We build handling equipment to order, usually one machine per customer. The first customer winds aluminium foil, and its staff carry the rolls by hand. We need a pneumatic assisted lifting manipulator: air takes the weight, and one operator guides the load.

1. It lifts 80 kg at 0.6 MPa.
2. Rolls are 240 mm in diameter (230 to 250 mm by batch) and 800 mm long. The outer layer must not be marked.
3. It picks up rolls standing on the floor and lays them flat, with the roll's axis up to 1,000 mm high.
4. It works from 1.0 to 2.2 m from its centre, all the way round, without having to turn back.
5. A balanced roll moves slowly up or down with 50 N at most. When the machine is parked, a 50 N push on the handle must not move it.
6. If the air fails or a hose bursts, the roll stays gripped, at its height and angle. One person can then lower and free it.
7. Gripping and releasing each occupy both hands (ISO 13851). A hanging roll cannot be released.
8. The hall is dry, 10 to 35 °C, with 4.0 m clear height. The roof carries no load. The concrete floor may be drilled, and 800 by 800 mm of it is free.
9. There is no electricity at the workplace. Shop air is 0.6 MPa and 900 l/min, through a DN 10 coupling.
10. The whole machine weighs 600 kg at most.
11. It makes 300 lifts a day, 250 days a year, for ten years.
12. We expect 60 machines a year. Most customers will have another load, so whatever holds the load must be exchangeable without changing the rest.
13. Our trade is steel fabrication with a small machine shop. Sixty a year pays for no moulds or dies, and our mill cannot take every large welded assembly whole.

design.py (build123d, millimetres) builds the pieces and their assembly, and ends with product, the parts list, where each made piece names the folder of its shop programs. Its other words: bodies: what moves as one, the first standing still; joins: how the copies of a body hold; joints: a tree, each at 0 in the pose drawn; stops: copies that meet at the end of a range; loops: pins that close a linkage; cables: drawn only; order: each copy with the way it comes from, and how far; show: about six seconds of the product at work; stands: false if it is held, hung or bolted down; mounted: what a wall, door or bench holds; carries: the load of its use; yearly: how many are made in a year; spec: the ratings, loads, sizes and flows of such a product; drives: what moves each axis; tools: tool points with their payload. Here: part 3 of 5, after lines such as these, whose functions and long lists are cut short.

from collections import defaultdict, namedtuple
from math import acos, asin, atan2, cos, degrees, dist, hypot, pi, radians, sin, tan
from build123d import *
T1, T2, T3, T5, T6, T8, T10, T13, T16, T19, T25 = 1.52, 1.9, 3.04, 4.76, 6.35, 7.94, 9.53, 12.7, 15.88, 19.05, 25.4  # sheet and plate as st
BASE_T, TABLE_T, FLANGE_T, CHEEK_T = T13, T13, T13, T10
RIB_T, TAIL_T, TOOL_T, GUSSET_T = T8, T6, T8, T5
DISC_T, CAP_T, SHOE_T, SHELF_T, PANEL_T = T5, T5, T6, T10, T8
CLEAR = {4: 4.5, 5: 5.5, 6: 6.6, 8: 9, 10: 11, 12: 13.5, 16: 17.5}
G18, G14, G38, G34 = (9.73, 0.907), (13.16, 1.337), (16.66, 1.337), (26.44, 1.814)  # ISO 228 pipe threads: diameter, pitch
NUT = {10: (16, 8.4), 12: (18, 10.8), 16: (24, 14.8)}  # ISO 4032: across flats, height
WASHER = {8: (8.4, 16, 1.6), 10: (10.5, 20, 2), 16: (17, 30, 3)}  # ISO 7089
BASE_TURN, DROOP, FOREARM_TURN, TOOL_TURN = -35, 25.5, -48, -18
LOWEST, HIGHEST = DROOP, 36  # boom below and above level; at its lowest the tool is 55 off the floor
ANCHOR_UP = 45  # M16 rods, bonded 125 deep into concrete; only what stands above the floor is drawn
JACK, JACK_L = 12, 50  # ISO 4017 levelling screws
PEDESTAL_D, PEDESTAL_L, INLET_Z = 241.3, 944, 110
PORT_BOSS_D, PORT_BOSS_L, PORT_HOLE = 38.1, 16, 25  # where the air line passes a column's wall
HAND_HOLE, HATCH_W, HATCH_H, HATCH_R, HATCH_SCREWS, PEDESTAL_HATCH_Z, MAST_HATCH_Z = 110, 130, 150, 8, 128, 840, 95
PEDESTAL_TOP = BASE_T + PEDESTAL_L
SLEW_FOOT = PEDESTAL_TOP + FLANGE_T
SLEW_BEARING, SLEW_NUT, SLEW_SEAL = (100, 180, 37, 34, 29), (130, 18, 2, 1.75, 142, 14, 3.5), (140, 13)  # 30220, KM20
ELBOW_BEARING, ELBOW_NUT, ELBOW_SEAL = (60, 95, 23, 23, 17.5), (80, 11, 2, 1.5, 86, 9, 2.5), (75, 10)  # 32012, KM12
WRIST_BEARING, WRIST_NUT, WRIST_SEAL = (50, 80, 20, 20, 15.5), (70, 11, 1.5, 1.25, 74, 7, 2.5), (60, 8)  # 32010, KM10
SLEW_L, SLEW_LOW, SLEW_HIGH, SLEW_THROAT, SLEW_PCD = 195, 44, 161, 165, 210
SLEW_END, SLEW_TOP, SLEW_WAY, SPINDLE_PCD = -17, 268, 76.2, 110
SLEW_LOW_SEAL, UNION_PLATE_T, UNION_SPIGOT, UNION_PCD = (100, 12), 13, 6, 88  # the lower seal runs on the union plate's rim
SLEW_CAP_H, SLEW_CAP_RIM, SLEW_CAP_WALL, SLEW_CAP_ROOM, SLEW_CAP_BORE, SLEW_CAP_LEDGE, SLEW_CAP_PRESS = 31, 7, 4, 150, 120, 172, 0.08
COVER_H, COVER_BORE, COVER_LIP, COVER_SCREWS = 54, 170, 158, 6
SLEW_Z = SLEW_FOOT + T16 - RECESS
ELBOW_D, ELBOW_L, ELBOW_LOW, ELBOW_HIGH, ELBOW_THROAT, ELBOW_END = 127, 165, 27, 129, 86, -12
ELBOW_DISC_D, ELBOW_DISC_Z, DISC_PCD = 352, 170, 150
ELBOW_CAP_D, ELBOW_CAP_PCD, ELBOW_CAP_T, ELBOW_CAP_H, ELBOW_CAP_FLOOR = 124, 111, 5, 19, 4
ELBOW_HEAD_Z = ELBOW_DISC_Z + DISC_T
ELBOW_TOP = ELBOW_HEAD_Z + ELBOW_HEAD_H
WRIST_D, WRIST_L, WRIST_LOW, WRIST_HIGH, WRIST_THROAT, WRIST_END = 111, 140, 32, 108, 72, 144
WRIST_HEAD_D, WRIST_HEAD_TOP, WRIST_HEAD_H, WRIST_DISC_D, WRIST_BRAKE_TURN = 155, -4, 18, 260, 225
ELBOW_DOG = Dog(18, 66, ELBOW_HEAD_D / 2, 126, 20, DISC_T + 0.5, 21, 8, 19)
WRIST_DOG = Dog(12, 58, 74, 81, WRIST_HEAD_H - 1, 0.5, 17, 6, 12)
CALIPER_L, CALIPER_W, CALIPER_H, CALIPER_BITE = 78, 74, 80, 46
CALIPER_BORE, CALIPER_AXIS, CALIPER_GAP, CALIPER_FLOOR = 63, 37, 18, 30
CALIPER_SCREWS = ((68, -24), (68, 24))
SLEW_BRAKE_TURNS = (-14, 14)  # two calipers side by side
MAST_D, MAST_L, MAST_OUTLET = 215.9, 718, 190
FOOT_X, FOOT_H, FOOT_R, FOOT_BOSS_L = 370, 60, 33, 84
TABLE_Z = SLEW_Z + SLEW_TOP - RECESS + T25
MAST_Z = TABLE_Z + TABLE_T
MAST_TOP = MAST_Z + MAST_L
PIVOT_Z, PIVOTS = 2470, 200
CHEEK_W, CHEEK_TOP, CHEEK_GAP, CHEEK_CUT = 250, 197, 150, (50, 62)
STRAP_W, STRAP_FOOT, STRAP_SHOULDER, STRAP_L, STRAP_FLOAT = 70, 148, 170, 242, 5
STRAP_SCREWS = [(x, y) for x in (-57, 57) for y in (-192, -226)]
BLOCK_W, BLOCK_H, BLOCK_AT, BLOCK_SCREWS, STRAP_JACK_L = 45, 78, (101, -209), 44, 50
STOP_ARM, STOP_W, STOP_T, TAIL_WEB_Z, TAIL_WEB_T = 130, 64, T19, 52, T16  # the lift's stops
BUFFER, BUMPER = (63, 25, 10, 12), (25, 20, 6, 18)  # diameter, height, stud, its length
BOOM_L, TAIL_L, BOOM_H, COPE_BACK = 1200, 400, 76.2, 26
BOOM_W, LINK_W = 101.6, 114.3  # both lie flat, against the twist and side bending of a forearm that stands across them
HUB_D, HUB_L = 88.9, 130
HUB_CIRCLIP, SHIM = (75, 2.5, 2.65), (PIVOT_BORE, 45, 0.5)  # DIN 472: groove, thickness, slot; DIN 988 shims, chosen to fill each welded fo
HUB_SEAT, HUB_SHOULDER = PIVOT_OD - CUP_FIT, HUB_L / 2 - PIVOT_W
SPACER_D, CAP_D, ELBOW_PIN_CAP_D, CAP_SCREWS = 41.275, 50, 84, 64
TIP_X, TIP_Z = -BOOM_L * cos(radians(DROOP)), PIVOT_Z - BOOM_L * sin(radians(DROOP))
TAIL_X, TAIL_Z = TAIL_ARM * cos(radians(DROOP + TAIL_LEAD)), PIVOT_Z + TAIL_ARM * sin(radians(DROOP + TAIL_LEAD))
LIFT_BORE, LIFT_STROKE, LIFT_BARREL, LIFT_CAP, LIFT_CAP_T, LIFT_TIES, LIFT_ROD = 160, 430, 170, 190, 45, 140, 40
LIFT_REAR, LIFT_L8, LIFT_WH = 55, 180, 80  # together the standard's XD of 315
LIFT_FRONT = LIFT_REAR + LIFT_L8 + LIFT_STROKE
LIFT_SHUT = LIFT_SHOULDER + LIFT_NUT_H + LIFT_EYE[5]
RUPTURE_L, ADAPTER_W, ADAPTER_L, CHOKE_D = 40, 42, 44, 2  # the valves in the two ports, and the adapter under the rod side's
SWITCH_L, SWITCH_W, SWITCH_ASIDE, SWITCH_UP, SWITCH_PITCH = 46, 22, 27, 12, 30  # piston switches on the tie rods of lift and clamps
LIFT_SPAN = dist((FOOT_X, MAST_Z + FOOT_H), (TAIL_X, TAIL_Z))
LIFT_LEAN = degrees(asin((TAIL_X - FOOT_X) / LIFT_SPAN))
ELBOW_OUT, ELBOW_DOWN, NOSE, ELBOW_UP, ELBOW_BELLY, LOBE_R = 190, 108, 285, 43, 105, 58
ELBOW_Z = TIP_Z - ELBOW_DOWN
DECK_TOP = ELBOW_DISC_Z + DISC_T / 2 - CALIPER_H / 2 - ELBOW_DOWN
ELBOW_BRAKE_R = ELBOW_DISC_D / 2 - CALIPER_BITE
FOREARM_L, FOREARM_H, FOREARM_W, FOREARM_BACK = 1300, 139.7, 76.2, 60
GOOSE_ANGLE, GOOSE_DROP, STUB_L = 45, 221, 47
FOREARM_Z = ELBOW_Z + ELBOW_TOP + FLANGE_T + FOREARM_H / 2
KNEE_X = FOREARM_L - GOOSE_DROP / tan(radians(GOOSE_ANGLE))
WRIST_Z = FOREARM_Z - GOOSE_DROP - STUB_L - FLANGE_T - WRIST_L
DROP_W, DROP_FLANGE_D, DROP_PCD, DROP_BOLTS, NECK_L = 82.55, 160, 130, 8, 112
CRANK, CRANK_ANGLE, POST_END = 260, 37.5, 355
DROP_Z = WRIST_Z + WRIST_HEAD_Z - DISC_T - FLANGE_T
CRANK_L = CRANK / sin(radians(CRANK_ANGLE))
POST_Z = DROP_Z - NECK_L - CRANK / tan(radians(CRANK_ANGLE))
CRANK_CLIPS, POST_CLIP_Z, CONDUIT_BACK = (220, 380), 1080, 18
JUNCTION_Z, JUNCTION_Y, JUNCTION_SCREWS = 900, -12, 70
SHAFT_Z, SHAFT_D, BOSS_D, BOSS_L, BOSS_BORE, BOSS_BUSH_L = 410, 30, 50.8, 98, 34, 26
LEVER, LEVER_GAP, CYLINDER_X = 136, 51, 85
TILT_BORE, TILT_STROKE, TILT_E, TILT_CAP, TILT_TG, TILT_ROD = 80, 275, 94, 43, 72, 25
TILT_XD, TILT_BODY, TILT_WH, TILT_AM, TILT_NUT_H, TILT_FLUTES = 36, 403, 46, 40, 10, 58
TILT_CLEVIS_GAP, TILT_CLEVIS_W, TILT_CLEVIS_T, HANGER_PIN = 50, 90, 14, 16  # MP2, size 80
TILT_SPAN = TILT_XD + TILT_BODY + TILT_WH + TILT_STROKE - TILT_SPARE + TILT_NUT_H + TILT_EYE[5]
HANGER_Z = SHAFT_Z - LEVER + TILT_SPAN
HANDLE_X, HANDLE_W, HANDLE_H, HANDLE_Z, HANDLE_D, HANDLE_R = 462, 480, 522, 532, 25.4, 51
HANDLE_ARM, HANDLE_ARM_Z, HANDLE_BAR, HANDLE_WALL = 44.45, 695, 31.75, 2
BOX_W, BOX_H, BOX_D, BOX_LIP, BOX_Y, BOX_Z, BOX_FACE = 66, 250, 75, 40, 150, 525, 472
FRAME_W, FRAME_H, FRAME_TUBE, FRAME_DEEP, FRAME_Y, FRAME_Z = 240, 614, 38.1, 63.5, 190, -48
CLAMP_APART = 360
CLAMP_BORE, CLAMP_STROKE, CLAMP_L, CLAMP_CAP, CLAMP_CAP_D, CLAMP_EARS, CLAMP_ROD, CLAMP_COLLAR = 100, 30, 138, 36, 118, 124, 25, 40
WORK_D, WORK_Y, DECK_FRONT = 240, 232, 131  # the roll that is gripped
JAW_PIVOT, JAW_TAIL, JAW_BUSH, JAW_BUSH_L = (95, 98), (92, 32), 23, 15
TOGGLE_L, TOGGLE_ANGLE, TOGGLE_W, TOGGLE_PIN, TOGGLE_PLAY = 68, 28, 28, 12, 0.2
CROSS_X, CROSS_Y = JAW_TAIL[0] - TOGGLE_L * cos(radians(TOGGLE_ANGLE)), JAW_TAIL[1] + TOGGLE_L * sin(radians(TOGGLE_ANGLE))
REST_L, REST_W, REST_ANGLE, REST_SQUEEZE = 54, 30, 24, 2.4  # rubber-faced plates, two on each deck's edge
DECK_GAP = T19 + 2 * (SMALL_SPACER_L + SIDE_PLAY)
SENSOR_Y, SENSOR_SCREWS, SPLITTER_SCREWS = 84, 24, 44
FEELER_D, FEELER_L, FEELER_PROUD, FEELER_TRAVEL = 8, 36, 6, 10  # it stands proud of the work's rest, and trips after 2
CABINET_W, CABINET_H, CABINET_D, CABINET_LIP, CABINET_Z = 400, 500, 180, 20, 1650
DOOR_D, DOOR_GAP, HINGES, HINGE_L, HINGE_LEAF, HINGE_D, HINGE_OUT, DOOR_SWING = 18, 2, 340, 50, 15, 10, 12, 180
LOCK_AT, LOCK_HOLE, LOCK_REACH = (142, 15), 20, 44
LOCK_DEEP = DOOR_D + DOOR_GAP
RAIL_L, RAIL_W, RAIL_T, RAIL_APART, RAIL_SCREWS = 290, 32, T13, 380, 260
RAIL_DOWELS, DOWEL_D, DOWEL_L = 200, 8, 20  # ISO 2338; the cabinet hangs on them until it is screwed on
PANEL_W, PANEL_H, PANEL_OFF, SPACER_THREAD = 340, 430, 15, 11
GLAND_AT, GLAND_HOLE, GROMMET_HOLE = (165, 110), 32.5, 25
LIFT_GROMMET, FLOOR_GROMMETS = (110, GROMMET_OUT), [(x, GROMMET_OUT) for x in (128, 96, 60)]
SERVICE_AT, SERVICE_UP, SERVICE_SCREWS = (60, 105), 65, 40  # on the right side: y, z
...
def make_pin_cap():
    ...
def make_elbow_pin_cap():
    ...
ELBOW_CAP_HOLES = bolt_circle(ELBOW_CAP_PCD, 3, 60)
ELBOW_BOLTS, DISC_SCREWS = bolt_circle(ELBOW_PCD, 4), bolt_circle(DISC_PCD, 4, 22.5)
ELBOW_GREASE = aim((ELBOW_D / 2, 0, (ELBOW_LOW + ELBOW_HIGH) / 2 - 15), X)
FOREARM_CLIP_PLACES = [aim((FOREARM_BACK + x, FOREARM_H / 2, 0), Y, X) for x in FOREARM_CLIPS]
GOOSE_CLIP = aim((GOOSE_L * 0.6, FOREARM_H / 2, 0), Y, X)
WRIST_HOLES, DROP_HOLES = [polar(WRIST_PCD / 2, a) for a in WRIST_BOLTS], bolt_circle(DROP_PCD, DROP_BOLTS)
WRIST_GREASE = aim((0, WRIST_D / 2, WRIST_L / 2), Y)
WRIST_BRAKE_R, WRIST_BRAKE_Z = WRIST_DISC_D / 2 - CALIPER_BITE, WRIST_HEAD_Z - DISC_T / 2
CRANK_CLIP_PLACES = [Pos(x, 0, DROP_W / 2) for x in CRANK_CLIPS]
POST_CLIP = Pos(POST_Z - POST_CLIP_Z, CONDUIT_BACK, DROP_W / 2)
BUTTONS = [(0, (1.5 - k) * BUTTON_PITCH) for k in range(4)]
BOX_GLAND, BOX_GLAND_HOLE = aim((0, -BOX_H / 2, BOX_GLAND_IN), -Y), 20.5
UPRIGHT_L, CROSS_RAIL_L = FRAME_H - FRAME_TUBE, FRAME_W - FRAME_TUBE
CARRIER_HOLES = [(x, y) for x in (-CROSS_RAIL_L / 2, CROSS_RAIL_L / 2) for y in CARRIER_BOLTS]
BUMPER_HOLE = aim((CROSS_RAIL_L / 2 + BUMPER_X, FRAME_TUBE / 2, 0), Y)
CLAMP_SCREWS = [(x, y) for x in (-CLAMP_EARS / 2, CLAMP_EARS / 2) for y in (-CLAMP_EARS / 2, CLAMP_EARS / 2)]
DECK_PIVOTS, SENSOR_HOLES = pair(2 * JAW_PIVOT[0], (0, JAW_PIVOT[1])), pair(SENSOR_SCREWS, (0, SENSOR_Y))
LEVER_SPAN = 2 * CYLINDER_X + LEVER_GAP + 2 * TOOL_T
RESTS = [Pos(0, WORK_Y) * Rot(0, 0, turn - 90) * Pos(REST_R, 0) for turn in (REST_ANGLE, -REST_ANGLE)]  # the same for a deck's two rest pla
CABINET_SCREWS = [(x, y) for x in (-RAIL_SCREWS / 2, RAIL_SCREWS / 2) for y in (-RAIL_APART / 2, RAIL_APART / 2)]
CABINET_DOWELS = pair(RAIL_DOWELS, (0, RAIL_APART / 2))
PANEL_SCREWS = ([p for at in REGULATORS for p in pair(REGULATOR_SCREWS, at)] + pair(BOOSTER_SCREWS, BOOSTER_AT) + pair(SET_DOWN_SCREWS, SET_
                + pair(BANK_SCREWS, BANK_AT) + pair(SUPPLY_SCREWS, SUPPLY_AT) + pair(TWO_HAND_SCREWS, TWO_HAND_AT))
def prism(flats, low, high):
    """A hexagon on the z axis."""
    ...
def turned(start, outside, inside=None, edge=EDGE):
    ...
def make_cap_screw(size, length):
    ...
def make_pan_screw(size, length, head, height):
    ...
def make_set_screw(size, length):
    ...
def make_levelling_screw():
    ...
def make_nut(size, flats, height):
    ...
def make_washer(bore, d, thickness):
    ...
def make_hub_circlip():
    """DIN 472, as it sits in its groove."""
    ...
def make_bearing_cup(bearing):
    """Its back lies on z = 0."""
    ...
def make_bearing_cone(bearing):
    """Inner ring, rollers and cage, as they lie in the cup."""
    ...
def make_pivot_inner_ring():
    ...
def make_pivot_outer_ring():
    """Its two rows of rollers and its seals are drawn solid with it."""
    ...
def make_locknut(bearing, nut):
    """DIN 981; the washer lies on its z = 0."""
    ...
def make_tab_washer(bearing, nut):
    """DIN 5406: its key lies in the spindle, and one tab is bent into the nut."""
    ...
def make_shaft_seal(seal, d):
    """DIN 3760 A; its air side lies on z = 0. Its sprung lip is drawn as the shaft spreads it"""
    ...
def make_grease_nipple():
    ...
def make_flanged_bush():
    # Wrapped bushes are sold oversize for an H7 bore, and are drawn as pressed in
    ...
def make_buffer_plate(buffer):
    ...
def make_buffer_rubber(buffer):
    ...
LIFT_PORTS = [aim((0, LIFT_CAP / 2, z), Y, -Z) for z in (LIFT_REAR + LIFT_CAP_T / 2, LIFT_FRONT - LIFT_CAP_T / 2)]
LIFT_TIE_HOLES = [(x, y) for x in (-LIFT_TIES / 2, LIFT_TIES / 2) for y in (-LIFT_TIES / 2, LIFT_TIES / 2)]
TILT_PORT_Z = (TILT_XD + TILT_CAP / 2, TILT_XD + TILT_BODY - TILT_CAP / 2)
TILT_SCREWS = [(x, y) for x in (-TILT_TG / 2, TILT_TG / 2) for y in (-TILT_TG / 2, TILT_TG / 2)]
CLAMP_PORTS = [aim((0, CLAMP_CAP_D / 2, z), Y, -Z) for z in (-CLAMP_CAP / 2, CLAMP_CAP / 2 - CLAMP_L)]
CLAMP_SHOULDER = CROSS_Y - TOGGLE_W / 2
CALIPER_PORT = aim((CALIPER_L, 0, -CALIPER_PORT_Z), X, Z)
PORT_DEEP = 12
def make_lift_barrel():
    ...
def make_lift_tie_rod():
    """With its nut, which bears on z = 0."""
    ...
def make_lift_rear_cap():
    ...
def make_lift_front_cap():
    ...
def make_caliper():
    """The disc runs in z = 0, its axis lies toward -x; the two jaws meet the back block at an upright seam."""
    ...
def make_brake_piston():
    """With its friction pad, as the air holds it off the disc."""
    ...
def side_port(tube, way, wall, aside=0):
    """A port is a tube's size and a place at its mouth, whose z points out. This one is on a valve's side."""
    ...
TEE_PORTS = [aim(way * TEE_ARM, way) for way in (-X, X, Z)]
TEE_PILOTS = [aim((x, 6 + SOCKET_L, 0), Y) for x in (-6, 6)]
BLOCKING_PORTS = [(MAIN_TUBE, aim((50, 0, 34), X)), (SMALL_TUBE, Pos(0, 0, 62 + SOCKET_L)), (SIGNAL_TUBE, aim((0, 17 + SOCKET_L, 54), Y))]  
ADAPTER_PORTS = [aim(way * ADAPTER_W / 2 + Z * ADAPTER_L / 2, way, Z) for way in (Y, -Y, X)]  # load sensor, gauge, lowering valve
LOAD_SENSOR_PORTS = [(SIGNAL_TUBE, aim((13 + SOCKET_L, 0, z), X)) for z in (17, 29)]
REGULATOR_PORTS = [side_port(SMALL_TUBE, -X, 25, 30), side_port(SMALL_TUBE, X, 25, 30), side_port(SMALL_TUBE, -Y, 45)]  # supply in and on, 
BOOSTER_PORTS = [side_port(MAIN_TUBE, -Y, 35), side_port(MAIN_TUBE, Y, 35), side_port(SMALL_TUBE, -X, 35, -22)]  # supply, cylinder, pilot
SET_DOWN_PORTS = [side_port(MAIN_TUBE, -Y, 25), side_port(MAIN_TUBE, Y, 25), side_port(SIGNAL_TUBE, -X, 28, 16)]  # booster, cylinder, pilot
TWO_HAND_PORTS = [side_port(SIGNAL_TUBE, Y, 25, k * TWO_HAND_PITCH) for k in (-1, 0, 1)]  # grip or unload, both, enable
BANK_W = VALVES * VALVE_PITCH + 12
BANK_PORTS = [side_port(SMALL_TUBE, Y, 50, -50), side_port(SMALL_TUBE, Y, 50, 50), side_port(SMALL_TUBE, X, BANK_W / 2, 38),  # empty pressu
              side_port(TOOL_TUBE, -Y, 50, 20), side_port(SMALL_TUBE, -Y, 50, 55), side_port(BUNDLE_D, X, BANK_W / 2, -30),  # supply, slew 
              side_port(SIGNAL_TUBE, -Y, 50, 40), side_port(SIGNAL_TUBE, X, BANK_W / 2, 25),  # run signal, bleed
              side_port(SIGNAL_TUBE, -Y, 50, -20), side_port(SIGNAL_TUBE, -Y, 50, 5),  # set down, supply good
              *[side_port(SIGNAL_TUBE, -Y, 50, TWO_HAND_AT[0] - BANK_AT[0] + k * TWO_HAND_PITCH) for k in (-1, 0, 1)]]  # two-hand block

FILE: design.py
SUPPLY_PORTS = [side_port(MAIN_TUBE, -Y, 15, 88), side_port(MAIN_TUBE, -Y, 15, 56), side_port(SMALL_TUBE, -Y, 15, 23),  # from the service unit, receiver, blocking valve
                side_port(MAIN_TUBE, Y, 15, 70), side_port(TOOL_TUBE, Y, 15, -80), side_port(SMALL_TUBE, -Y, 15, -90),  # booster, bank, regulators
                side_port(SIGNAL_TUBE, Y, 15, -60), side_port(SIGNAL_TUBE, Y, 15, -95)]  # run signal, supply good
SERVICE_PORTS = [(MAIN_TUBE, aim((35 + SOCKET_L, 0, 36), X)), (MAIN_TUBE, aim((-48, -33 - SOCKET_L, 30), -Y))]
RECEIVER_PORT = (MAIN_TUBE, aim((0, -RECEIVER_L / 2 - SOCKET_L, RECEIVER_OUT), -Y))
RELIEF_PORT = aim((0, RECEIVER_L / 2 + RECEIVER_BOSS, RECEIVER_OUT), Y)
JUNCTION_PORTS = ([(d, aim((s * (45 + SOCKET_L), CONDUIT_BACK, CONDUIT_UP), s * X)) for d, s in ((CONDUIT_D, -1), (HANDLE_CONDUIT_D, 1))]
                  + [(TOOL_TUBE, aim((45 + SOCKET_L, JUNCTION_Y, z), X)) for z in (12, 32)])
SPLITTER_PORTS = ([(SMALL_TUBE, aim((x, s * (20 + SOCKET_L), z), s * Y)) for s in (1, -1) for x, z in ((14, 12), (-14, 18))]  # to open and to shut each clamp
                  + [(SIGNAL_TUBE, aim((0, s * (20 + SOCKET_L), 19), s * Y)) for s in (-1, 1)]  # to and from the grip switches
                  + [(d, Pos(*p, 26 + SOCKET_L)) for d, p in ((SMALL_TUBE, (-8, 0)), (SMALL_TUBE, (8, 0)), (SIGNAL_TUBE, (0, 12)))])  # from the arm: shut, open, and the signal
BRANCH_PORTS = [(MULTI_TUBE, Pos(*p, -HANDLE_CONDUIT_D / 2 - SOCKET_L + 1) * FLIP) for p in pair(BOX_LINES, upright=True)]
SENSOR_PORTS = [(SIGNAL_TUBE, aim((x, -15 - SOCKET_L, 9), -Y)) for x in (-6, 6)]
FEELER_AXIS, FEELER_TIP = aim((0, 0, 9), Y), WORK_Y - WORK_D / 2 + FEELER_PROUD - SENSOR_Y
BUTTON_PORTS = [(SIGNAL_TUBE, Pos(*p, 31 + SOCKET_L)) for p in ((-7, 0), (8, -12), (8, 12))]  # signal, supply in and on


def fitting_mouth(tube, way=X):
    """Where the tube enters an angle fitting."""
    return aim(way * (tube + 16) + Z * (tube + 8), way)


def pilot_mouth(tube):
    """Where a second tube enters an angle fitting, over the main tube."""
    return Pos(0, 0, tube / 2 + 9) * fitting_mouth(tube)


def switch_ports(barrel, tie):
    return [(SIGNAL_TUBE, aim((tie - SWITCH_ASIDE, barrel / 2 + SWITCH_UP + SOCKET_L, z), Y)) for z in (-SWITCH_PITCH / 2, SWITCH_PITCH / 2)]


def with_sockets(part, *ports):
    """The part with a push-in socket for each port (tube, mouth)."""
    with BuildPart() as body:
        add(part)
        for tube, mouth in ports:
            with Locations(mouth):
                Cylinder(tube / 2 + 3.5, SOCKET_L + 2, align=DOWN)
                Cylinder(tube / 2 + 0.1, SOCKET_L, align=DOWN, mode=Mode.SUBTRACT)
    return body.part


def make_angle_fitting(thread, tube):
    with BuildPart() as fitting:
        add(turned(-8, [(thread[0], 0), (tube + 7, tube + 8)]))
        add(prism(round(thread[0] + 3.5), 0, 6))
        with Locations(aim((0, 0, tube + 8), X)):
            Sphere(tube / 2 + 3.5)
            Cylinder(tube / 2 + 3.5, tube + 6, align=UP)
    return with_sockets(fitting.part, (tube, fitting_mouth(tube)))


def make_double_fitting(thread, tube, second=SIGNAL_TUBE):
    """An angle fitting with a taller body, which has a socket for a second tube."""
    mouth = pilot_mouth(tube)
    with BuildPart() as fitting:
        add(make_angle_fitting(thread, tube))
        add(turned(6, [(tube + 9, mouth.position.Z + second / 2 + 4.5)], edge=1))
        with Locations(mouth * Pos(0, 0, -SOCKET_L)):
            Cylinder(second / 2 + 3.5, tube + 6, align=DOWN)
    return with_sockets(fitting.part, (second, mouth))


def make_check_valve(thread, tube):
    """The second tube is its pilot; a button, sunk in its top against a chance touch, lets the trapped air out by hand"""
    with BuildPart() as valve:
        add(make_double_fitting(thread, tube))
        with BuildSketch(valve.faces().sort_by(Axis.Z)[-1]):
            Circle(4.5)
            Circle(3, mode=Mode.SUBTRACT)
        extrude(amount=-2, mode=Mode.SUBTRACT)
    return valve.part


def make_piston_switch(barrel, tie, rod):
    """Lies on a barrel about the z axis, and is clamped on the tie rod at x = y = tie; the piston's magnet works it"""
    left, top = tie - SWITCH_ASIDE - SWITCH_W / 2, barrel / 2 + SWITCH_UP
    with BuildPart() as switch:
        with BuildSketch():
            add(hull((left, left, 0), (tie, tie, rod / 2 + 4), (left + SWITCH_W, top, 0), (left, top, 0)))
            Circle(barrel / 2, mode=Mode.SUBTRACT)
            with Locations((tie, tie)):
                Circle(rod / 2, mode=Mode.SUBTRACT)
                Rectangle(rod, tie, align=(Align.CENTER, Align.MAX), mode=Mode.SUBTRACT)
        extrude(amount=SWITCH_L / 2, both=True)
    return with_sockets(switch.part, *switch_ports(barrel, tie))


def make_brake_tee():
    """An angle fitting whose line runs on, to the second slew brake."""
    with BuildPart() as tee:
        with PolarLocations(0, 2):
            add(make_angle_fitting(G18, SMALL_TUBE))
    return tee.part


def make_tee():
    """Its run lies along x, its branch points to +z, and two signal tubes leave toward +y."""
    with BuildPart() as tee:
        Sphere(TOOL_TUBE / 2 + 3.5)
        with Locations(*TEE_PORTS):
            Cylinder(TOOL_TUBE / 2 + 3, TEE_ARM, align=DOWN)
    return with_sockets(tee.part, *[(TOOL_TUBE, mouth) for mouth in TEE_PORTS], *[(SIGNAL_TUBE, mouth) for mouth in TEE_PILOTS])


def make_bulkhead_union():
    # A tube is pushed into each end; the two are drawn as one that runs through
    with BuildPart() as union:
        add(turned(-30, [(23, -PORT_BOSS_L), (G34[0], 0), (26, 26)]))
        add(prism(32, 0, 8))
        Hole(MAIN_TUBE / 2 + 0.1)
    return union.part


def make_swivel_stem():
    """Of the rotary union; it screws up into the plate under the slew spindle."""
    with BuildPart() as stem:
        add(turned(-50, [(30, -44), (24, 0), (G34[0], 16), (23, UNION_TOP)]))
        add(prism(32, -10, 0))
        Hole(MAIN_TUBE / 2 + 0.1)
    return stem.part


def make_swivel_case():
    return turned(UNION_FOOT, [(26, -60), (44, -11)], [(MAIN_TUBE + 0.2, -50.1), (30.1, -43.9), (24.1, -11)])


def make_rupture_valve():
    """Shuts by itself when the air passes a port of the lift cylinder faster than any guiding by hand asks"""
    with BuildPart() as valve:
        add(turned(-PORT_DEEP, [(G34[0], 0), (34, RUPTURE_L)], [(14, RUPTURE_L - PORT_DEEP - 4), (G34[0], RUPTURE_L)], 1))
        add(make_nut(32, 36, 14))
    return valve.part


def make_port_adapter():
    """Lies between the lift cylinder and both of its safety valves, so its side ports always have the cylinder's own pressure"""
    with BuildPart() as adapter:
        add(oblong(ADAPTER_W, ADAPTER_W, 4, ADAPTER_L))
        add(turned(-PORT_DEEP, [(G34[0], 0)], edge=1))
        Hole(9)
        with Locations((0, 0, ADAPTER_L)):
            Cylinder(G34[0] / 2, PORT_DEEP + 2, align=DOWN, mode=Mode.SUBTRACT)
        with Locations(*ADAPTER_PORTS):
            Cylinder(G18[0] / 2, 9, align=DOWN, mode=Mode.SUBTRACT)
            Cylinder(CHOKE_D / 2, ADAPTER_W / 2, align=DOWN, mode=Mode.SUBTRACT)
    return adapter.part


def screwed_in(outside, inside=None):
    """A small unit on a G1/8 stud and a hexagon."""
    with BuildPart() as unit:
        add(turned(-8, [(G18[0], 0), (12, 8), *outside], inside))
        add(prism(14, 0, 6))
    return unit.part


def make_load_sensor():
    return with_sockets(screwed_in([(26, 38), (14, 48)]), *LOAD_SENSOR_PORTS)  # the knob sets its pressure


def make_lift_gauge():
    return screwed_in([(40, 30)], [(0, 28), (36, 30)])


def make_lowering_valve():
    """Its button stands inside a guard."""
    with BuildPart() as valve:
        add(screwed_in([(22, 34)], [(0, 26), (18, 34)]))
        add(turned(26, [(15, 33)]))
    return valve.part


def make_blocking_valve():
    """Holds the air in the lift cylinder when its pilot line has none."""
    with BuildPart() as valve:
        add(turned(-PORT_DEEP, [(G34[0], 0), (34, 62)], edge=1))
        add(prism(36, 0, 10))
        with Locations(BLOCKING_PORTS[0][1] * Pos(0, 0, -SOCKET_L)):
            Cylinder(MAIN_TUBE / 2 + 5, 30, align=DOWN)
    return with_sockets(valve.part, *BLOCKING_PORTS)


def make_silencer():
    with BuildPart() as silencer:
        add(turned(-PORT_DEEP, [(G34[0], 0), (30, 50)], edge=1))
        add(prism(32, 0, 8))
    return silencer.part


def make_conduit_gland(thread, conduit):
    """The wall lies under z = 0."""
    with BuildPart() as gland:
        add(turned(-11, [(thread, 0), (thread + 4, GLAND_H)], edge=1))
        add(prism(thread + 4, 0, 7))
        Hole(thread / 2 - 3)
        with Locations((0, 0, GLAND_H)):
            Hole(conduit / 2 + 0.1, GLAND_H - 9)
    return gland.part


def make_branch():
    """Ends the handle's conduit, which comes from -x; a line drops from it to each button box."""
    with BuildPart() as branch:
        Box(30, 44, HANDLE_CONDUIT_D - 1)
        fillet(branch.edges().filter_by(Axis.Z), 6)
        with Locations(aim((-15, 0, 0), X)):
            Cylinder(HANDLE_CONDUIT_D / 2 - 1, 6, align=DOWN)  # the conduit is pushed over it
    return with_sockets(branch.part, *BRANCH_PORTS)


def make_coupler_plug():
    return turned(0, [(PLUG_D, 24), (16, 38), (13, 42), (16, 50)], [(MAIN_TUBE + 0.2, 16), (10, 50)])


def make_grommet():
    """The wall lies under z = 0."""
    with BuildPart() as grommet:
        for z, lip in ((1, 2.5), (-T1 - 1, 1.5)):
            with Locations((0, 0, z)):
                Cylinder(GROMMET_HOLE / 2 + lip, 2)
        fillet(grommet.edges(), 0.8)
        Cylinder(GROMMET_HOLE / 2, T1, align=DOWN)
        Hole(GROMMET_HOLE / 2 - 2)
    return grommet.part


def make_conduit_clip():
    """The conduit runs along x, over the screw's head."""
    with BuildPart() as clip:
        with BuildSketch(Plane.YZ):
            add(hull((0, CONDUIT_UP, CONDUIT_D / 2 + 3), (-9, 0, 0), (9, 0, 0)))
            with Locations((0, CONDUIT_UP)):
                Circle(CONDUIT_D / 2 + 0.1, mode=Mode.SUBTRACT)
                Rectangle(0.7 * CONDUIT_D, CONDUIT_D, align=(Align.CENTER, Align.MIN), mode=Mode.SUBTRACT)
        extrude(amount=9, both=True)
        Hole(CLEAR[5] / 2)
        with Locations((0, 0, FOOT_T)):
            Cylinder(5.5, CONDUIT_UP, align=UP, mode=Mode.SUBTRACT)
    return clip.part


def cable_tie(side, wall, *held):
    """Closed round a square tube and the round lines (x, y, d) that lie along it."""
    corners = [(x, y, 4 * wall) for x in (2 * wall - side / 2, side / 2 - 2 * wall) for y in (2 * wall - side / 2, side / 2 - 2 * wall)]
    circles = sorted([*corners, *[(x, y, d + 0.2) for x, y, d in held]], key=lambda c: atan2(c[1], c[0]))
    bearing = [b for a, b, c in zip(circles[-1:] + circles, circles, circles[1:] + circles) if (b[0] - a[0]) * (c[1] - b[1]) > (b[1] - a[1]) * (c[0] - b[0])]
    with BuildPart() as tie:
        with BuildSketch():
            add(hull(*[(x, y, d / 2 + 1.3) for x, y, d in bearing]))
            with Locations((0, -side / 2 - 3)):
                Rectangle(8, 6)
            add(hull(*[(x, y, d / 2) for x, y, d in bearing]), mode=Mode.SUBTRACT)
        extrude(amount=2.4, both=True)
    return tie.part


def footed(width, height, deep, screws):
    """A valve's body on a foot with two M5 holes."""
    with BuildPart() as body:
        add(oblong(screws + 14, min(height, 40), 4, FOOT_T, (CLEAR[5], pair(screws))))
        add(oblong(width, height, 4, deep))
    return body.part


def make_regulator():
    with BuildPart() as regulator:
        add(footed(50, 90, 50, REGULATOR_SCREWS))
        with Locations((0, -20)):
            add(turned(50, [(42, 70), (30, 100)], edge=2))  # bonnet and knob
        with Locations((0, 24)):
            add(turned(50, [(14, 56), (40, 76)], [(0, 74), (36, 76)]))  # gauge
    return with_sockets(regulator.part, *REGULATOR_PORTS)


def make_booster():
    with BuildPart() as booster:
        add(footed(70, 70, 52, BOOSTER_SCREWS))
        add(turned(52, [(68, 62), (44, 72)], edge=2))
    return with_sockets(booster.part, *BOOSTER_PORTS)

def make_set_down_valve():
    with BuildPart() as valve:
        add(footed(56, 50, 50, SET_DOWN_SCREWS))
        add(turned(50, [(44, 66)], edge=2))  # the pilot's cap
    return with_sockets(valve.part, *SET_DOWN_PORTS)


def make_two_hand_block():
    return with_sockets(footed(38, 50, 40, TWO_HAND_SCREWS), *TWO_HAND_PORTS)


def make_valve_bank():
    with BuildPart() as bank:
        add(footed(BANK_W, 100, 44, BANK_SCREWS))
        with Locations((0, 0, 44)):
            with GridLocations(VALVE_PITCH, 0, VALVES, 1):
                Box(VALVE_PITCH - 2, 92, 30, align=UP)
    return with_sockets(bank.part, *BANK_PORTS)


def make_supply_block():
    return with_sockets(footed(SUPPLY_SCREWS - 16, 30, 44, SUPPLY_SCREWS), *SUPPLY_PORTS)


def make_service_unit():
    """Dump valve, filter, regulator and gauge in a row; the cabinet's side lies on z = 0, its door toward -x."""
    with BuildPart() as unit:
        with Locations((-15, 0, 6)):
            add(oblong(100, 66, 6, 60))
        with Locations((0, SERVICE_UP - 22)):
            add(oblong(50, 120, 6, 6, (6, pair(SERVICE_SCREWS, (0, 22), True))))
    return with_sockets(unit.part, *SERVICE_PORTS)


def make_service_knob():
    return turned(0, [(48, 30), (38, 75)], edge=3)


def make_service_bowl():
    return turned(0, [(48, 95), (16, 115)], [(42, 85), (0, 115)], 2)


def make_service_gauge():
    return turned(0, [(28, 8)], [(0, 6), (24, 8)])


def make_receiver():
    """Upright along y, on a strap that lies on z = 0."""
    with BuildPart() as tank:
        with Locations(Pos(0, 0, RECEIVER_OUT) * UPRIGHT):
            Cylinder(RECEIVER_D / 2, RECEIVER_L)
        fillet(tank.edges().filter_by(GeomType.CIRCLE), RECEIVER_D / 3)
        add(oblong(RAIL_W, RECEIVER_SCREWS + 30, 5, FOOT_T, (CLEAR[8], pair(RECEIVER_SCREWS, upright=True))))
        with Locations(*pair(RECEIVER_L / 2, upright=True)):
            Box(RAIL_W, 30, RECEIVER_OUT - RECEIVER_D / 2 + 4, align=UP)
        with Locations(Pos(0, 0, RECEIVER_OUT) * UPRIGHT):
            Cylinder(RECEIVER_D / 2 - 2, RECEIVER_L - RECEIVER_D / 2, mode=Mode.SUBTRACT)
        with Locations(RELIEF_PORT):
            Cylinder(12, 2 * RECEIVER_BOSS, align=DOWN)
            Cylinder(G14[0] / 2, PORT_DEEP, align=DOWN, mode=Mode.SUBTRACT)
    return pierced(with_sockets(tank.part, RECEIVER_PORT), 11, RECEIVER_D / 2, [RELIEF_PORT, RECEIVER_PORT[1]])


def make_relief_valve():
    with BuildPart() as valve:
        add(turned(-10, [(G14[0], 0), (16, 38), (11, 46)], [(7, 24), (0, 46)]))
        add(prism(19, 0, 8))
        Cylinder(3.5, 16, mode=Mode.SUBTRACT)
    return valve.part


def make_junction_box():
    """Where the arm's conduit ends; x runs down the post."""
    with BuildPart() as box:
        with Locations((0, 9)):
            add(oblong(90, 66, 5, 2 * CONDUIT_UP))
        with Locations(*pair(JUNCTION_SCREWS, (0, JUNCTION_Y))):
            Hole(CLEAR[5] / 2)
    return with_sockets(box.part, *JUNCTION_PORTS)


def make_splitter():
    return with_sockets(oblong(SPLITTER_SCREWS + 16, 40, 3, 26, (CLEAR[5], pair(SPLITTER_SCREWS))), *SPLITTER_PORTS)


def make_sensing_valve():
    """Its plunger runs in the boss that points to +y."""
    with BuildPart() as valve:
        add(oblong(SENSOR_SCREWS + 12, 30, 2, 18, (CLEAR[4], pair(SENSOR_SCREWS))))
        with Locations(FEELER_AXIS):
            add(turned(15, [(FEELER_D + 6, FEELER_TIP - FEELER_TRAVEL - 1)]))
            with Locations((0, 0, FEELER_TIP)):
                Cylinder(FEELER_D / 2 + 0.05, FEELER_L + FEELER_TRAVEL, align=DOWN, mode=Mode.SUBTRACT)
    return with_sockets(valve.part, *SENSOR_PORTS)


def make_sensing_plunger():
    """Drawn right out, where the valve's spring holds it."""
    return turned(FEELER_TIP - FEELER_L, [(FEELER_D, FEELER_TIP)], edge=1.5)


def make_button_bezel():
    """The panel lies under z = 0."""
    return turned(-14, [(22, 0), (30, 12)], [(0, 2), (23, 12)], 1)


def make_button_cap():
    # Buttons spring back, and the mushroom latches until it is turned; all are drawn at rest, without their travel
    return turned(2, [(22.6, 15)], edge=1)


def make_mushroom_cap():
    with BuildPart() as cap:
        add(turned(2, [(22.6, 15), (40, 25)]))
        fillet(cap.edges().group_by(Axis.Z)[-1], 0.4)
    return cap.part


def make_button_valve():
    """Its ring nut screws onto the bezel, against the panel on z = 0."""
    with BuildPart() as valve:
        add(turned(0, [(30, 13)], [(22, 13)]))
        with Locations((0, 0, 13)):
            add(oblong(30, 40, 2, 18))
    return with_sockets(valve.part, *BUTTON_PORTS)


def make_hinge_leaf(side):
    """Of a flag hinge about y: side is -1 for the cabinet's half, which has the pin, and 1 for the door's. Its back lies on x = HINGE_OUT."""
    with BuildPart() as leaf:
        with BuildSketch(Plane.XZ):
            Circle(HINGE_D / 2)
            Polygon(*[(x, side * z) for x, z in ((0, 0), (HINGE_OUT, 1), (HINGE_OUT, HINGE_LEAF), (HINGE_OUT - 2, HINGE_LEAF), (0, HINGE_D / 2))][::side], align=None)
        extrude(amount=-side * HINGE_L / 2)
        with Locations(aim((0, 0, 0), Y)):
            Cylinder(2.5 + (side > 0) * 0.05, HINGE_L / 2 - 4, align=UP, mode=Mode.SUBTRACT if side > 0 else Mode.ADD)
    return leaf.part


def make_lock_barrel():
    """The door's inside lies on z = 0."""
    return turned(-LOCK_DEEP, [(26, 0), (LOCK_HOLE - 1, T1 + 6)], [(10.1, T1 + 6)])


def make_lock_cam():
    with BuildPart() as cam:
        add(turned(-LOCK_DEEP - 1, [(10, T1 + 6)]))
        with Locations((0, 0, -LOCK_DEEP - 3.1)):
            add(flat(hull((0, 0, 10), (LOCK_REACH - 8, 0, 8)), 3))
        with Locations((0, 0, T1 + 6)):
            Box(2, 7, 10, mode=Mode.SUBTRACT)  # for the key
    return cam.part


def make_lock_plate():
    return oblong(26, 84, 10, 6, (LOCK_HOLE - 1, [(0, 0)]))


# ================================================================ where things stand
def each(piece, *places):
    return [place * piece for group in places for place in ([group] if isinstance(group, Location) else group)]


def at(frame, centres, z=0, turn=Location()):
    return [frame * Pos(x, y, z) * turn for x, y in centres]


def on(frames, places):
    frames, places = ([f] if isinstance(f, Location) else f for f in (frames, places))
    return [frame * place for frame in frames for place in places]


def both(frames, z):
    """On each frame's two faces, z from its middle."""
    return on(frames, [Pos(0, 0, z), FLIP * Pos(0, 0, z)])


def radial(frame, radius, thickness, angles):
    """Upright plates that stand out from the z axis."""
    return [frame * Rot(0, 0, angle) * Pos(radius, thickness / 2, 0) * UPRIGHT for angle in angles]


def lifted(z):
    return Pos(0, 0, z)


DIAGONALS, HALF_TURN = (45, 135, 225, 315), Rot(0, 0, 180)
BASE = Rot(0, 0, BASE_TURN)
PEDESTAL, SLEW, SPINDLE, MAST = BASE * lifted(BASE_T), BASE * lifted(SLEW_Z), lifted(SLEW_Z), lifted(MAST_Z)
COVER = SLEW * lifted(SLEW_L + DISC_T)
SPINDLE_FLANGE, UNION = lifted(TABLE_Z - T25), SPINDLE * lifted(SLEW_END - UNION_PLATE_T)
FLANGE_PAIRS = ((BASE * lifted(PEDESTAL_TOP), FLANGE_T + T16), (SPINDLE_FLANGE, T25 + TABLE_T), (lifted(MAST_TOP), 2 * FLANGE_T))
PORT_BOSSES, HATCHES = [PEDESTAL * INLET, MAST * MAST_PORT], [PEDESTAL * lifted(PEDESTAL_HATCH_Z), MAST * lifted(MAST_HATCH_Z)]
BULKHEADS = on(PORT_BOSSES, lifted(PORT_BOSS_L))
CHEEKS = [side * Pos(0, -CHEEK_GAP / 2, PIVOT_Z) * UPRIGHT for side in (Location(), HALF_TURN)]
BOOM, LINK = (lifted(z) * Rot(0, -DROOP, 0) for z in (PIVOT_Z, PIVOT_Z - PIVOTS))
BOOM_TUBE, LINK_TUBE = (arm * Pos(-COPE_BACK, 0, 0) * HALF_TURN * UPRIGHT for arm in (BOOM, LINK))
HUBS = [Pos(x, 0, z - down) * UPRIGHT for x, z in ((0, PIVOT_Z), (TIP_X, TIP_Z)) for down in (0, PIVOTS)]  # boom and link at the mast, then at the elbow
TAIL = Pos(TAIL_X, 0, TAIL_Z) * UPRIGHT
TAIL_WEBS = [side * Pos(STOP_ARM, 0, -TAIL_WEB_Z) for side in (Location(), FLIP)]  # in the boom: under its line, and over it
BUFFERS = [lifted(PIVOT_Z) * Rot(0, angle, 0) * web * lifted(-BUFFER[1]) for angle, web in zip((HIGHEST, -LOWEST), TAIL_WEBS)]
LIFT = Pos(FOOT_X, 0, MAST_Z + FOOT_H) * Rot(0, LIFT_LEAN, 0)
FOOT = LIFT * UPRIGHT
LIFT_OUT = LIFT * lifted(LIFT_SPAN - LIFT_SHUT)
ADAPTER, SPEED_VALVE = LIFT * LIFT_PORTS[1], LIFT * LIFT_PORTS[0]
LOAD_SENSOR, LIFT_GAUGE, LOWERING_VALVE = on(ADAPTER, ADAPTER_PORTS)
BLOCKING_VALVE = ADAPTER * lifted(ADAPTER_L + RUPTURE_L)
BOOM_SWITCH = LIFT_OUT * lifted((LIFT_REAR + LIFT_FRONT - LIFT_STROKE) / 2) * Rot(0, 180, 0)  # beside the piston, with the boom on its lower buffer
ELBOW = Pos(TIP_X - ELBOW_OUT, 0, ELBOW_Z)
DECK = ELBOW * lifted(ELBOW_DOWN + DECK_TOP - T10)
FOREARM = ELBOW * Rot(0, 0, FOREARM_TURN)
FOREARM_FLANGE = FOREARM * lifted(ELBOW_TOP)
FOREARM_TUBE = FOREARM * Pos(-FOREARM_BACK, 0, FOREARM_Z - ELBOW_Z) * UPRIGHT
KNEE = FOREARM_TUBE * Pos(FOREARM_BACK + KNEE_X, 0)
GOOSE = KNEE * Rot(0, 0, -GOOSE_ANGLE)
WRIST = FOREARM * Pos(FOREARM_L, 0, WRIST_Z - ELBOW_Z)
WRIST_BRAKE = WRIST * Rot(0, 0, WRIST_BRAKE_TURN)
BRACKET = WRIST_BRAKE * lifted(WRIST_BRAKE_Z + CALIPER_H / 2)
SLEW_BRAKES = [Rot(0, 0, turn) * Pos(SLEW_BRAKE_R, 0, SLEW_BRAKE_Z) for turn in SLEW_BRAKE_TURNS]
CALIPERS = [SLEW_BRAKES[0], ELBOW * HALF_TURN * Pos(ELBOW_BRAKE_R, 0, ELBOW_DISC_Z + DISC_T / 2) * FLIP, WRIST_BRAKE * Pos(WRIST_BRAKE_R, 0, WRIST_BRAKE_Z), SLEW_BRAKES[1]]
BRAKE_FITTINGS = [caliper * CALIPER_PORT * Rot(0, 0, turn) for caliper, turn in zip(CALIPERS, (90, 0, 0, 90))]
TOOL = WRIST * Rot(0, 0, TOOL_TURN - FOREARM_TURN)
WRIST_SPINDLE = TOOL * Rot(0, 0, WRIST_BRAKE_TURN - 180)
DOGS = [head * Pos(0, dog.t / 2, 0) * UPRIGHT for head, dog in ((FOREARM * lifted(ELBOW_HEAD_Z), ELBOW_DOG), (WRIST_SPINDLE * lifted(WRIST_HEAD_TOP) * FLIP, WRIST_DOG))]
DROP = TOOL * lifted(DROP_Z - WRIST_Z)
NECK = DROP * aim((0, 0, 0), X, -Z)
CRANK_TUBE = NECK * Pos(NECK_L, 0) * Rot(0, 0, -CRANK_ANGLE)
POST_TUBE = CRANK_TUBE * Pos(CRANK_L, 0) * Rot(0, 0, CRANK_ANGLE)
POST = TOOL * Pos(0, -CRANK, -WRIST_Z)  # on the floor under the post
JUNCTION = POST_TUBE * Pos(POST_Z - JUNCTION_Z, 0, DROP_W / 2)
HANDLE = POST * Pos(HANDLE_X, 0, HANDLE_Z)
BOXES = [POST * aim((BOX_FACE, y, BOX_Z), -X, -Y) for y in (-BOX_Y, BOX_Y)]
BOX_GLANDS = on(BOXES, BOX_GLAND)
BOX_SIDES = [BOXES[0], BOXES[1] * HALF_TURN]  # x points to each box's outer side
BRANCH = POST * Pos(HANDLE_X - BEHIND_BAR, 0, HANDLE_ARM_Z - UNDER_ARM)
PLUG = aim((*PLUG_AT, PLUG_D / 2), Y)
CONTROLS = [place for box in BOXES for place in at(box, BUTTONS, 0, FLIP)]  # from the top of the near box
TILTS = [POST * Pos(x, -LEVER, HANGER_Z) * FLIP for x in (-CYLINDER_X, CYLINDER_X)]
TILT_EYES = on(TILTS, lifted(TILT_SPAN) * Rot(0, 0, 90))
TILT_FITTINGS = [tilt * aim((0, TILT_E / 2, z), Y, inward) for z in TILT_PORT_Z for tilt, inward in zip(TILTS, (X, -X))]
TEES = on(TILTS[0], [Pos(CYLINDER_X, TILT_E / 2 + fitting_mouth(TOOL_TUBE).position.Z, z) for z in TILT_PORT_Z])
HEAD = POST * lifted(SHAFT_Z)
SHAFT = HEAD * SIDEWAYS
EYES = on(HEAD, [Pos(x, -LEVER, -LEVER) * aim((0, 0, 0), x * X) for x in (-CYLINDER_X, CYLINDER_X)])  # z points outward
HANGERS = on(POST, [Pos(x, -LEVER, HANGER_Z) * aim((0, 0, 0), x * X) for x in (-CYLINDER_X, CYLINDER_X)])
CARRIER = HEAD * Pos(0, FRAME_Y, FRAME_Z) * UPRIGHT
FRAME = CARRIER * lifted(-FRAME_DEEP / 2)
RAILS = [FRAME * Rot(0, 0, a) * Pos(-CROSS_RAIL_L / 2, UPRIGHT_L / 2) for a in (0, 180)]
RIVET_NUT = RAILS[0] * BUMPER_HOLE
SPLITTER = CARRIER * lifted(TOOL_T)
CLAMPS = [HEAD * Pos(0, FRAME_Y + FRAME_DEEP, FRAME_Z + z) for z in (CLAMP_APART / 2, -CLAMP_APART / 2)]
CLAMP_CYLINDERS = [clamp * aim((0, 0, 0), Y, side) for clamp, side in zip(CLAMPS, (X, -X))]  # ports face each other
CLAMP_FITTINGS = [cylinder * port for cylinder, turn in zip(CLAMP_CYLINDERS, (90, -90)) for port in (CLAMP_PORTS[0], CLAMP_PORTS[1] * Rot(0, 0, turn))]  # to shut and to open each
GRIP_SWITCHES = on(CLAMP_CYLINDERS, lifted(-CLAMP_L / 2))
JAWS = on(CLAMPS, [Location(), Rot(0, 180, 0)])  # upper right and left, lower right and left
REST_PLACES = on(CLAMPS, [lifted(side * (DECK_GAP + REST_W) / 2) * rest for side in (1, -1) for rest in RESTS])  # two to each deck, flush with its inner face
JAW_PINS = [place for clamp in CLAMPS for place in at(clamp, DECK_PIVOTS[::-1])]
TOGGLE_PINS = [place for clamp in CLAMPS for s in (1, -1) for place in at(clamp, [(s * CROSS_X, CROSS_Y), (s * JAW_TAIL[0], JAW_TAIL[1])])]
SENSOR = CLAMPS[1] * Pos(0, SENSOR_Y, DECK_GAP / 2 + T6)
CABINET = Pos(0, -MAST_D / 2 - RAIL_T, CABINET_Z) * UPRIGHT
ROOF, FLOOR = CABINET * Pos(0, CABINET_H / 2, 0) * Rot(90, 0, 0), CABINET * Pos(0, T1 - CABINET_H / 2, 0) * Rot(90, 0, 0)  # z points down
GLAND, GROMMETS = ROOF * Pos(GLAND_AT) * FLIP, at(ROOF, [LIFT_GROMMET], 0, FLIP) + at(FLOOR, FLOOR_GROMMETS, T1)
PANEL = CABINET * lifted(T1 + PANEL_OFF + PANEL_T)
DOOR = CABINET * lifted(CABINET_D + DOOR_GAP + DOOR_D)
LOCK = DOOR * Pos(*LOCK_AT, -T1)
DOOR_HINGES = at(CABINET, pair(HINGES, (-CABINET_W / 2 - HINGE_OUT, 0), True), CABINET_D + DOOR_GAP / 2)
SERVICE = CABINET * aim((CABINET_W / 2, *SERVICE_AT), X, -Z)
RECEIVER = lifted(RECEIVER_Z - CABINET_Z) * HALF_TURN * CABINET
HEAD_CAPS, ELBOW_CAPS = both(HUBS[:2], CHEEK_GAP / 2 + 2 * CHEEK_T), both(HUBS[2:], CHEEK_GAP / 2 + CHEEK_T)
BLACK_CAPS = both(TAIL, BOOM_W / 2 + TAIL_T) + both(SHAFT, LEVER_SPAN / 2)
CLIPS = ([lifted(MAST_TOP + FLANGE_T) * HEAD_CLIP] + on(BOOM_TUBE, BOOM_CLIP_PLACES) + on(FOREARM_TUBE, FOREARM_CLIP_PLACES)
         + [GOOSE * GOOSE_CLIP] + on(CRANK_TUBE, CRANK_CLIP_PLACES) + [POST_TUBE * POST_CLIP])
NUT_SEATS = at(WRIST, WRIST_HOLES, WRIST_L - FLANGE_T, FLIP * Rot(0, 0, 30)) + at(CARRIER, CARRIER_HOLES, -FRAME_DEEP, FLIP)

# ISO 4762 cap screws, class 10.9 or better, tightened to the usual torque and set with medium threadlocker: size, length, places
SCREWS = {
    "Flange bolt": (16, 50, [p for frame, grip in FLANGE_PAIRS[::2] for p in at(frame, FLANGE_HOLES, grip)]),
    "Turntable bolt": (16, 60, at(MAST, FLANGE_HOLES)),
    "Housing screw": (12, 30, at(BASE, HOUSING_SCREWS, SLEW_FOOT, FLIP)),
    "Union screw": (5, 20, at(UNION, UNION_SCREWS, 0, FLIP)),
    "Cover screw": (8, 70, at(COVER, COVER_HOLES, COVER_H)),
    "Spindle screw": (12, 40, at(SPINDLE_FLANGE, SPINDLE_SCREWS, T25)),
    "Forearm screw": (12, 30, at(FOREARM_FLANGE, ELBOW_BOLTS, FLANGE_T)),
    "Hanger screw": (8, 80, [p for caliper in SLEW_BRAKES for p in at(caliper, CALIPER_SCREWS, MAST_Z - SLEW_BRAKE_Z)]),
    "Caliper screw": (8, 25, [p for caliper in CALIPERS[1:3] for p in at(caliper, CALIPER_SCREWS, CALIPER_H / 2 + T10)]),
    "Strap screw": (8, 20, [p for cheek in CHEEKS for p in at(cheek, STRAP_SCREWS, 2 * CHEEK_T + WASHER[8][2])]),
    "Block screw": (8, 25, [p for cheek in CHEEKS for p in at(cheek, BLOCK_HOLES, CHEEK_T + T16)]),
    "Pin screw": (10, 20, on(HEAD_CAPS + ELBOW_CAPS + BLACK_CAPS, lifted(CAP_T))),
    "Pin cap screw": (8, 16, [p for cap in ELBOW_CAPS for p in at(cap, pair(CAP_SCREWS, upright=True), CAP_T)]),
    "Elbow dog screw": (ELBOW_DOG.screw, 45, [DOGS[0] * dog_hole(ELBOW_DOG)]),
    "Wrist dog screw": (WRIST_DOG.screw, 25, [DOGS[1] * dog_hole(WRIST_DOG)]),
    "Grease cap screw": (5, 12, at(ELBOW, ELBOW_CAP_HOLES, -ELBOW_CAP_T, FLIP)),
    "Wrist bolt": (10, 45, at(WRIST, WRIST_HOLES, WRIST_L + FLANGE_T)),
    "Drop arm screw": (8, 35, at(DROP, DROP_HOLES, 0, FLIP)),
    "Junction screw": (5, 50, at(JUNCTION, pair(JUNCTION_SCREWS, (0, JUNCTION_Y)), 2 * CONDUIT_UP)),
    "Clevis screw": (10, 30, [p for tilt in TILTS for p in at(tilt, TILT_SCREWS, TILT_XD - TILT_CLEVIS_T, FLIP)]),
    "Carrier bolt": (10, 90, at(CARRIER, CARRIER_HOLES, TOOL_T)),
    "Splitter screw": (5, 35, at(SPLITTER, pair(SPLITTER_SCREWS), 26)),
    "Clamp screw": (10, 25, [p for cylinder in CLAMP_CYLINDERS for p in at(cylinder, CLAMP_SCREWS, TOOL_T)]),
    "Crosshead screw": (12, 50, on(CLAMP_CYLINDERS, lifted(CLAMP_SHOULDER + TOGGLE_W))),
    "Sensor screw": (4, 25, at(SENSOR, pair(SENSOR_SCREWS), 18)),
    "Cabinet screw": (8, 16, at(PANEL, CABINET_SCREWS)),
    "Valve screw": (5, 12, at(PANEL, PANEL_SCREWS, FOOT_T)),
    "Service screw": (6, 8, at(SERVICE, pair(SERVICE_SCREWS, (0, SERVICE_UP), True), -T1, FLIP)),
    "Receiver screw": (8, 16, at(RECEIVER, pair(RECEIVER_SCREWS, upright=True), FOOT_T)),
}


def screws(name):
    size, length, places = SCREWS[name]
    return each(make_cap_screw(size, length), places)


if __name__ == "__main__":
    swivels = ((SLEW_BEARING, SLEW_NUT, SPINDLE, SLEW_LOW, SLEW_HIGH), (ELBOW_BEARING, ELBOW_NUT, FOREARM, ELBOW_LOW, ELBOW_HIGH), (WRIST_BEARING, WRIST_NUT, WRIST_SPINDLE, WRIST_LOW, WRIST_HIGH))
    slew_seats, elbow_seats, wrist_seats = ([frame * lifted(low) * FLIP, frame * lifted(high)] for _, _, frame, low, high in swivels)
    slew_nut, elbow_nut, wrist_nut = slew_seats[0] * lifted(SLEW_BEARING[2]), elbow_seats[0] * lifted(ELBOW_BEARING[2]), wrist_seats[1] * lifted(WRIST_BEARING[2])
    assembly = Compound(children=[
        BASE * make_base_plate(),  # Base plate-1
        PEDESTAL * make_pedestal(),  # Pedestal-1
        *each(make_base_gusset(), radial(PEDESTAL, PEDESTAL_D / 2, GUSSET_T, DIAGONALS)),  # Base gusset
        BASE * lifted(PEDESTAL_TOP) * make_pedestal_flange(),  # Pedestal flange-1
        *each(make_flange_rib(), radial(BASE * lifted(PEDESTAL_TOP) * FLIP, PEDESTAL_D / 2, RIB_T, DIAGONALS), radial(MAST, MAST_D / 2, RIB_T, DIAGONALS), radial(lifted(MAST_TOP) * FLIP, MAST_D / 2, RIB_T, DIAGONALS)),  # Flange rib
        *each(turned(-ANCHOR_UP, [(16, 0)]), at(BASE, ANCHORS, ANCHOR_UP)),  # Anchor
        *each(make_washer(*WASHER[16]), at(PEDESTAL, ANCHORS)),  # Anchor washer
        *each(make_nut(16, *NUT[16]), at(PEDESTAL, ANCHORS, WASHER[16][2])),  # Anchor nut
        *each(make_levelling_screw(), at(BASE, JACKS, JACK_L)),  # Levelling screw
        *each(make_nut(JACK, *NUT[JACK]), at(PEDESTAL, JACKS)),  # Levelling nut
        *each(make_port_boss(), PORT_BOSSES),  # Port boss
        *each(make_bulkhead_union(), BULKHEADS),  # Bulkhead union
        HATCHES[0] * make_pedestal_hatch(),  # Pedestal hatch-1
        *each(make_pan_screw(4, 8, 8, 3.1), *[on(frame, hatch_screws(d + 2 * T2)) for frame, d in zip(HATCHES, (PEDESTAL_D, MAST_D))]),  # Hatch screw
        PLUG * make_coupler_plug(),  # Coupler plug-1
        *screws("Flange bolt"),  # Flange bolt
        *each(make_nut(16, *NUT[16]), *[at(frame, FLANGE_HOLES, 0, FLIP) for frame, _ in FLANGE_PAIRS]),  # Flange nut

        BASE * lifted(SLEW_FOOT) * make_housing_flange(),  # Housing flange-1
        SLEW * make_slew_housing(),  # Slew housing-1
        *screws("Housing screw"),  # Housing screw
        *each(make_bearing_cup(SLEW_BEARING), slew_seats),  # Slew cup
        *each(make_bearing_cone(SLEW_BEARING), slew_seats),  # Slew cone
        SPINDLE * make_slew_spindle(),  # Slew spindle-1
        slew_nut * make_tab_washer(SLEW_BEARING, SLEW_NUT),  # Slew tab washer-1
        slew_nut * lifted(SLEW_NUT[3]) * make_locknut(SLEW_BEARING, SLEW_NUT),  # Slew locknut-1
        SLEW * make_slew_cap(),  # Slew cap-1
        SLEW * lifted(-SLEW_CAP_H) * make_shaft_seal(SLEW_LOW_SEAL, SLEW_CAP_BORE),  # Slew lower seal-1
        SLEW * lifted(SLEW_L) * make_slew_disc(),  # Slew disc-1
        COVER * make_slew_cover(),  # Slew cover-1
        COVER * lifted(COVER_H) * FLIP * make_shaft_seal(SLEW_SEAL, COVER_BORE),  # Slew seal-1
        *screws("Cover screw"),  # Cover screw
        *each(make_grease_nipple(), SLEW * SLEW_GREASE, ELBOW * ELBOW_GREASE, WRIST * WRIST_GREASE, COVER * COVER_GREASE),  # Grease nipple
        SPINDLE_FLANGE * make_spindle_flange(),  # Spindle flange-1
        *screws("Spindle screw"),  # Spindle screw
        UNION * make_union_plate(),  # Union plate-1
        *screws("Union screw"),  # Union screw
        UNION * make_swivel_stem(),  # Union stem-1
        UNION * make_swivel_case(),  # Union case-1
        *each(make_caliper(), CALIPERS),  # Caliper
        *each(make_brake_piston(), both(on(CALIPERS, Pos(CALIPER_AXIS, 0, 0)), 0)),  # Brake piston
        BRAKE_FITTINGS[0] * make_brake_tee(),  # Brake tee-1
        BRAKE_FITTINGS[1] * make_double_fitting(G18, SMALL_TUBE, SMALL_TUBE),  # Brake banjo-1
        *each(make_angle_fitting(G18, SMALL_TUBE), BRAKE_FITTINGS[2:]),  # Brake fitting
        *each(make_caliper_hanger(), on(SLEW_BRAKES, Pos(CALIPER_SCREWS[0][0], 0, CALIPER_H / 2))),  # Caliper hanger
        *screws("Hanger screw"),  # Hanger screw
        *screws("Caliper screw"),  # Caliper screw

        lifted(TABLE_Z) * make_turntable(),  # Turntable-1
        *screws("Turntable bolt"),  # Turntable bolt
        MAST * make_mast(),  # Mast-1
        HATCHES[1] * make_mast_hatch(),  # Mast hatch-1
        lifted(MAST_TOP) * make_mast_flange(),  # Mast flange-1
        Pos(0, T13 / 2, MAST_Z) * UPRIGHT * make_cylinder_spine(),  # Cylinder spine-1
        FOOT * lifted(-FOOT_BOSS_L / 2) * make_foot_boss(),  # Foot boss-1
        *each(make_flanged_bush(), both(FOOT, FOOT_BOSS_L / 2)),  # Foot bush
        *each(make_mast_rail(), at(CABINET, pair(RAIL_APART, upright=True), -RAIL_T)),  # Mast rail
        *each(turned(0, [(DOWEL_D, DOWEL_L)], edge=0.8), at(CABINET, CABINET_DOWELS, -RAIL_T)),  # Cabinet dowel
        *each(make_receiver_pad(), at(RECEIVER, pair(RECEIVER_SCREWS, upright=True), -RAIL_T)),  # Receiver pad
        lifted(MAST_TOP + FLANGE_T) * make_head_flange(),  # Head flange-1
        *each(make_head_cheek(), CHEEKS),  # Head cheek
        lifted(PIVOT_Z + CHEEK_TOP - T6) * make_head_roof(),  # Head roof-1
        *each(make_stop_plate(), on(BUFFERS, lifted(-STOP_T))),  # Stop plate
        *each(make_buffer_plate(BUFFER), BUFFERS),  # Buffer plate
        *each(make_buffer_rubber(BUFFER), BUFFERS),  # Buffer
        *each(make_levelling_strap(), on(CHEEKS, lifted(CHEEK_T))),  # Levelling strap
        *each(make_washer(*WASHER[8]), *[at(cheek, STRAP_SCREWS, 2 * CHEEK_T) for cheek in CHEEKS]),  # Strap washer
        *screws("Strap screw"),  # Strap screw
        *each(make_levelling_block(), *[at(cheek, pair(2 * BLOCK_AT[0], (0, BLOCK_AT[1])), CHEEK_T) for cheek in CHEEKS]),  # Levelling block
        *screws("Block screw"),  # Block screw
        *each(make_set_screw(8, STRAP_JACK_L), on(CHEEKS, [aim((s * (STRAP_FOOT / 2 + STRAP_JACK_L), BLOCK_AT[1], CHEEK_T + T16 / 2), s * X) for s in (-1, 1)])),  # Strap jack

        BOOM_TUBE * make_boom_tube(),  # Boom tube-1
        LINK_TUBE * make_link_tube(),  # Link tube-1
        *each(make_pivot_hub(), HUBS),  # Pivot hub
        *each(make_tail_plate(), on(BOOM * UPRIGHT, [lifted(BOOM_W / 2), lifted(-BOOM_W / 2 - TAIL_T)])),  # Tail plate
        *each(make_tail_web(), on(BOOM, TAIL_WEBS)),  # Tail web
        *each(make_hub_circlip(), both(HUBS, HUB_SHOULDER - HUB_CIRCLIP[1])),  # Hub circlip
        *each(make_pivot_outer_ring(), both(HUBS, HUB_SHOULDER)),  # Pivot outer ring
        *each(make_pivot_inner_ring(), both(HUBS, HUB_SHOULDER)),  # Pivot inner ring
        *each(make_hub_sleeve(), on(HUBS, lifted(-HUB_SHOULDER))),  # Hub sleeve
        *each(make_hub_spacer(), both(HUBS, HUB_L / 2)),  # Hub spacer
        *each(make_washer(*SHIM), both(HUBS, HUB_L / 2), both(TAIL, BOOM_W / 2 - SHIM[2])),  # Shim
        *each(make_head_pin(), HUBS[:2]),  # Head pin
        *each(make_pin_cap(), HEAD_CAPS),  # Pin cap
        *each(make_elbow_pin(), HUBS[2:]),  # Elbow pin
        *each(make_elbow_pin_cap(), ELBOW_CAPS),  # Elbow pin cap
        *screws("Pin cap screw"),  # Pin cap screw
        *screws("Pin screw"),  # Pin screw

        LIFT * make_lift_rear_cap(),  # Lift rear cap-1
        LIFT * make_lift_barrel(),  # Lift barrel-1
        LIFT * make_lift_front_cap(),  # Lift front cap-1
        *each(make_lift_tie_rod(), at(LIFT, LIFT_TIE_HOLES, LIFT_FRONT)),  # Lift tie rod
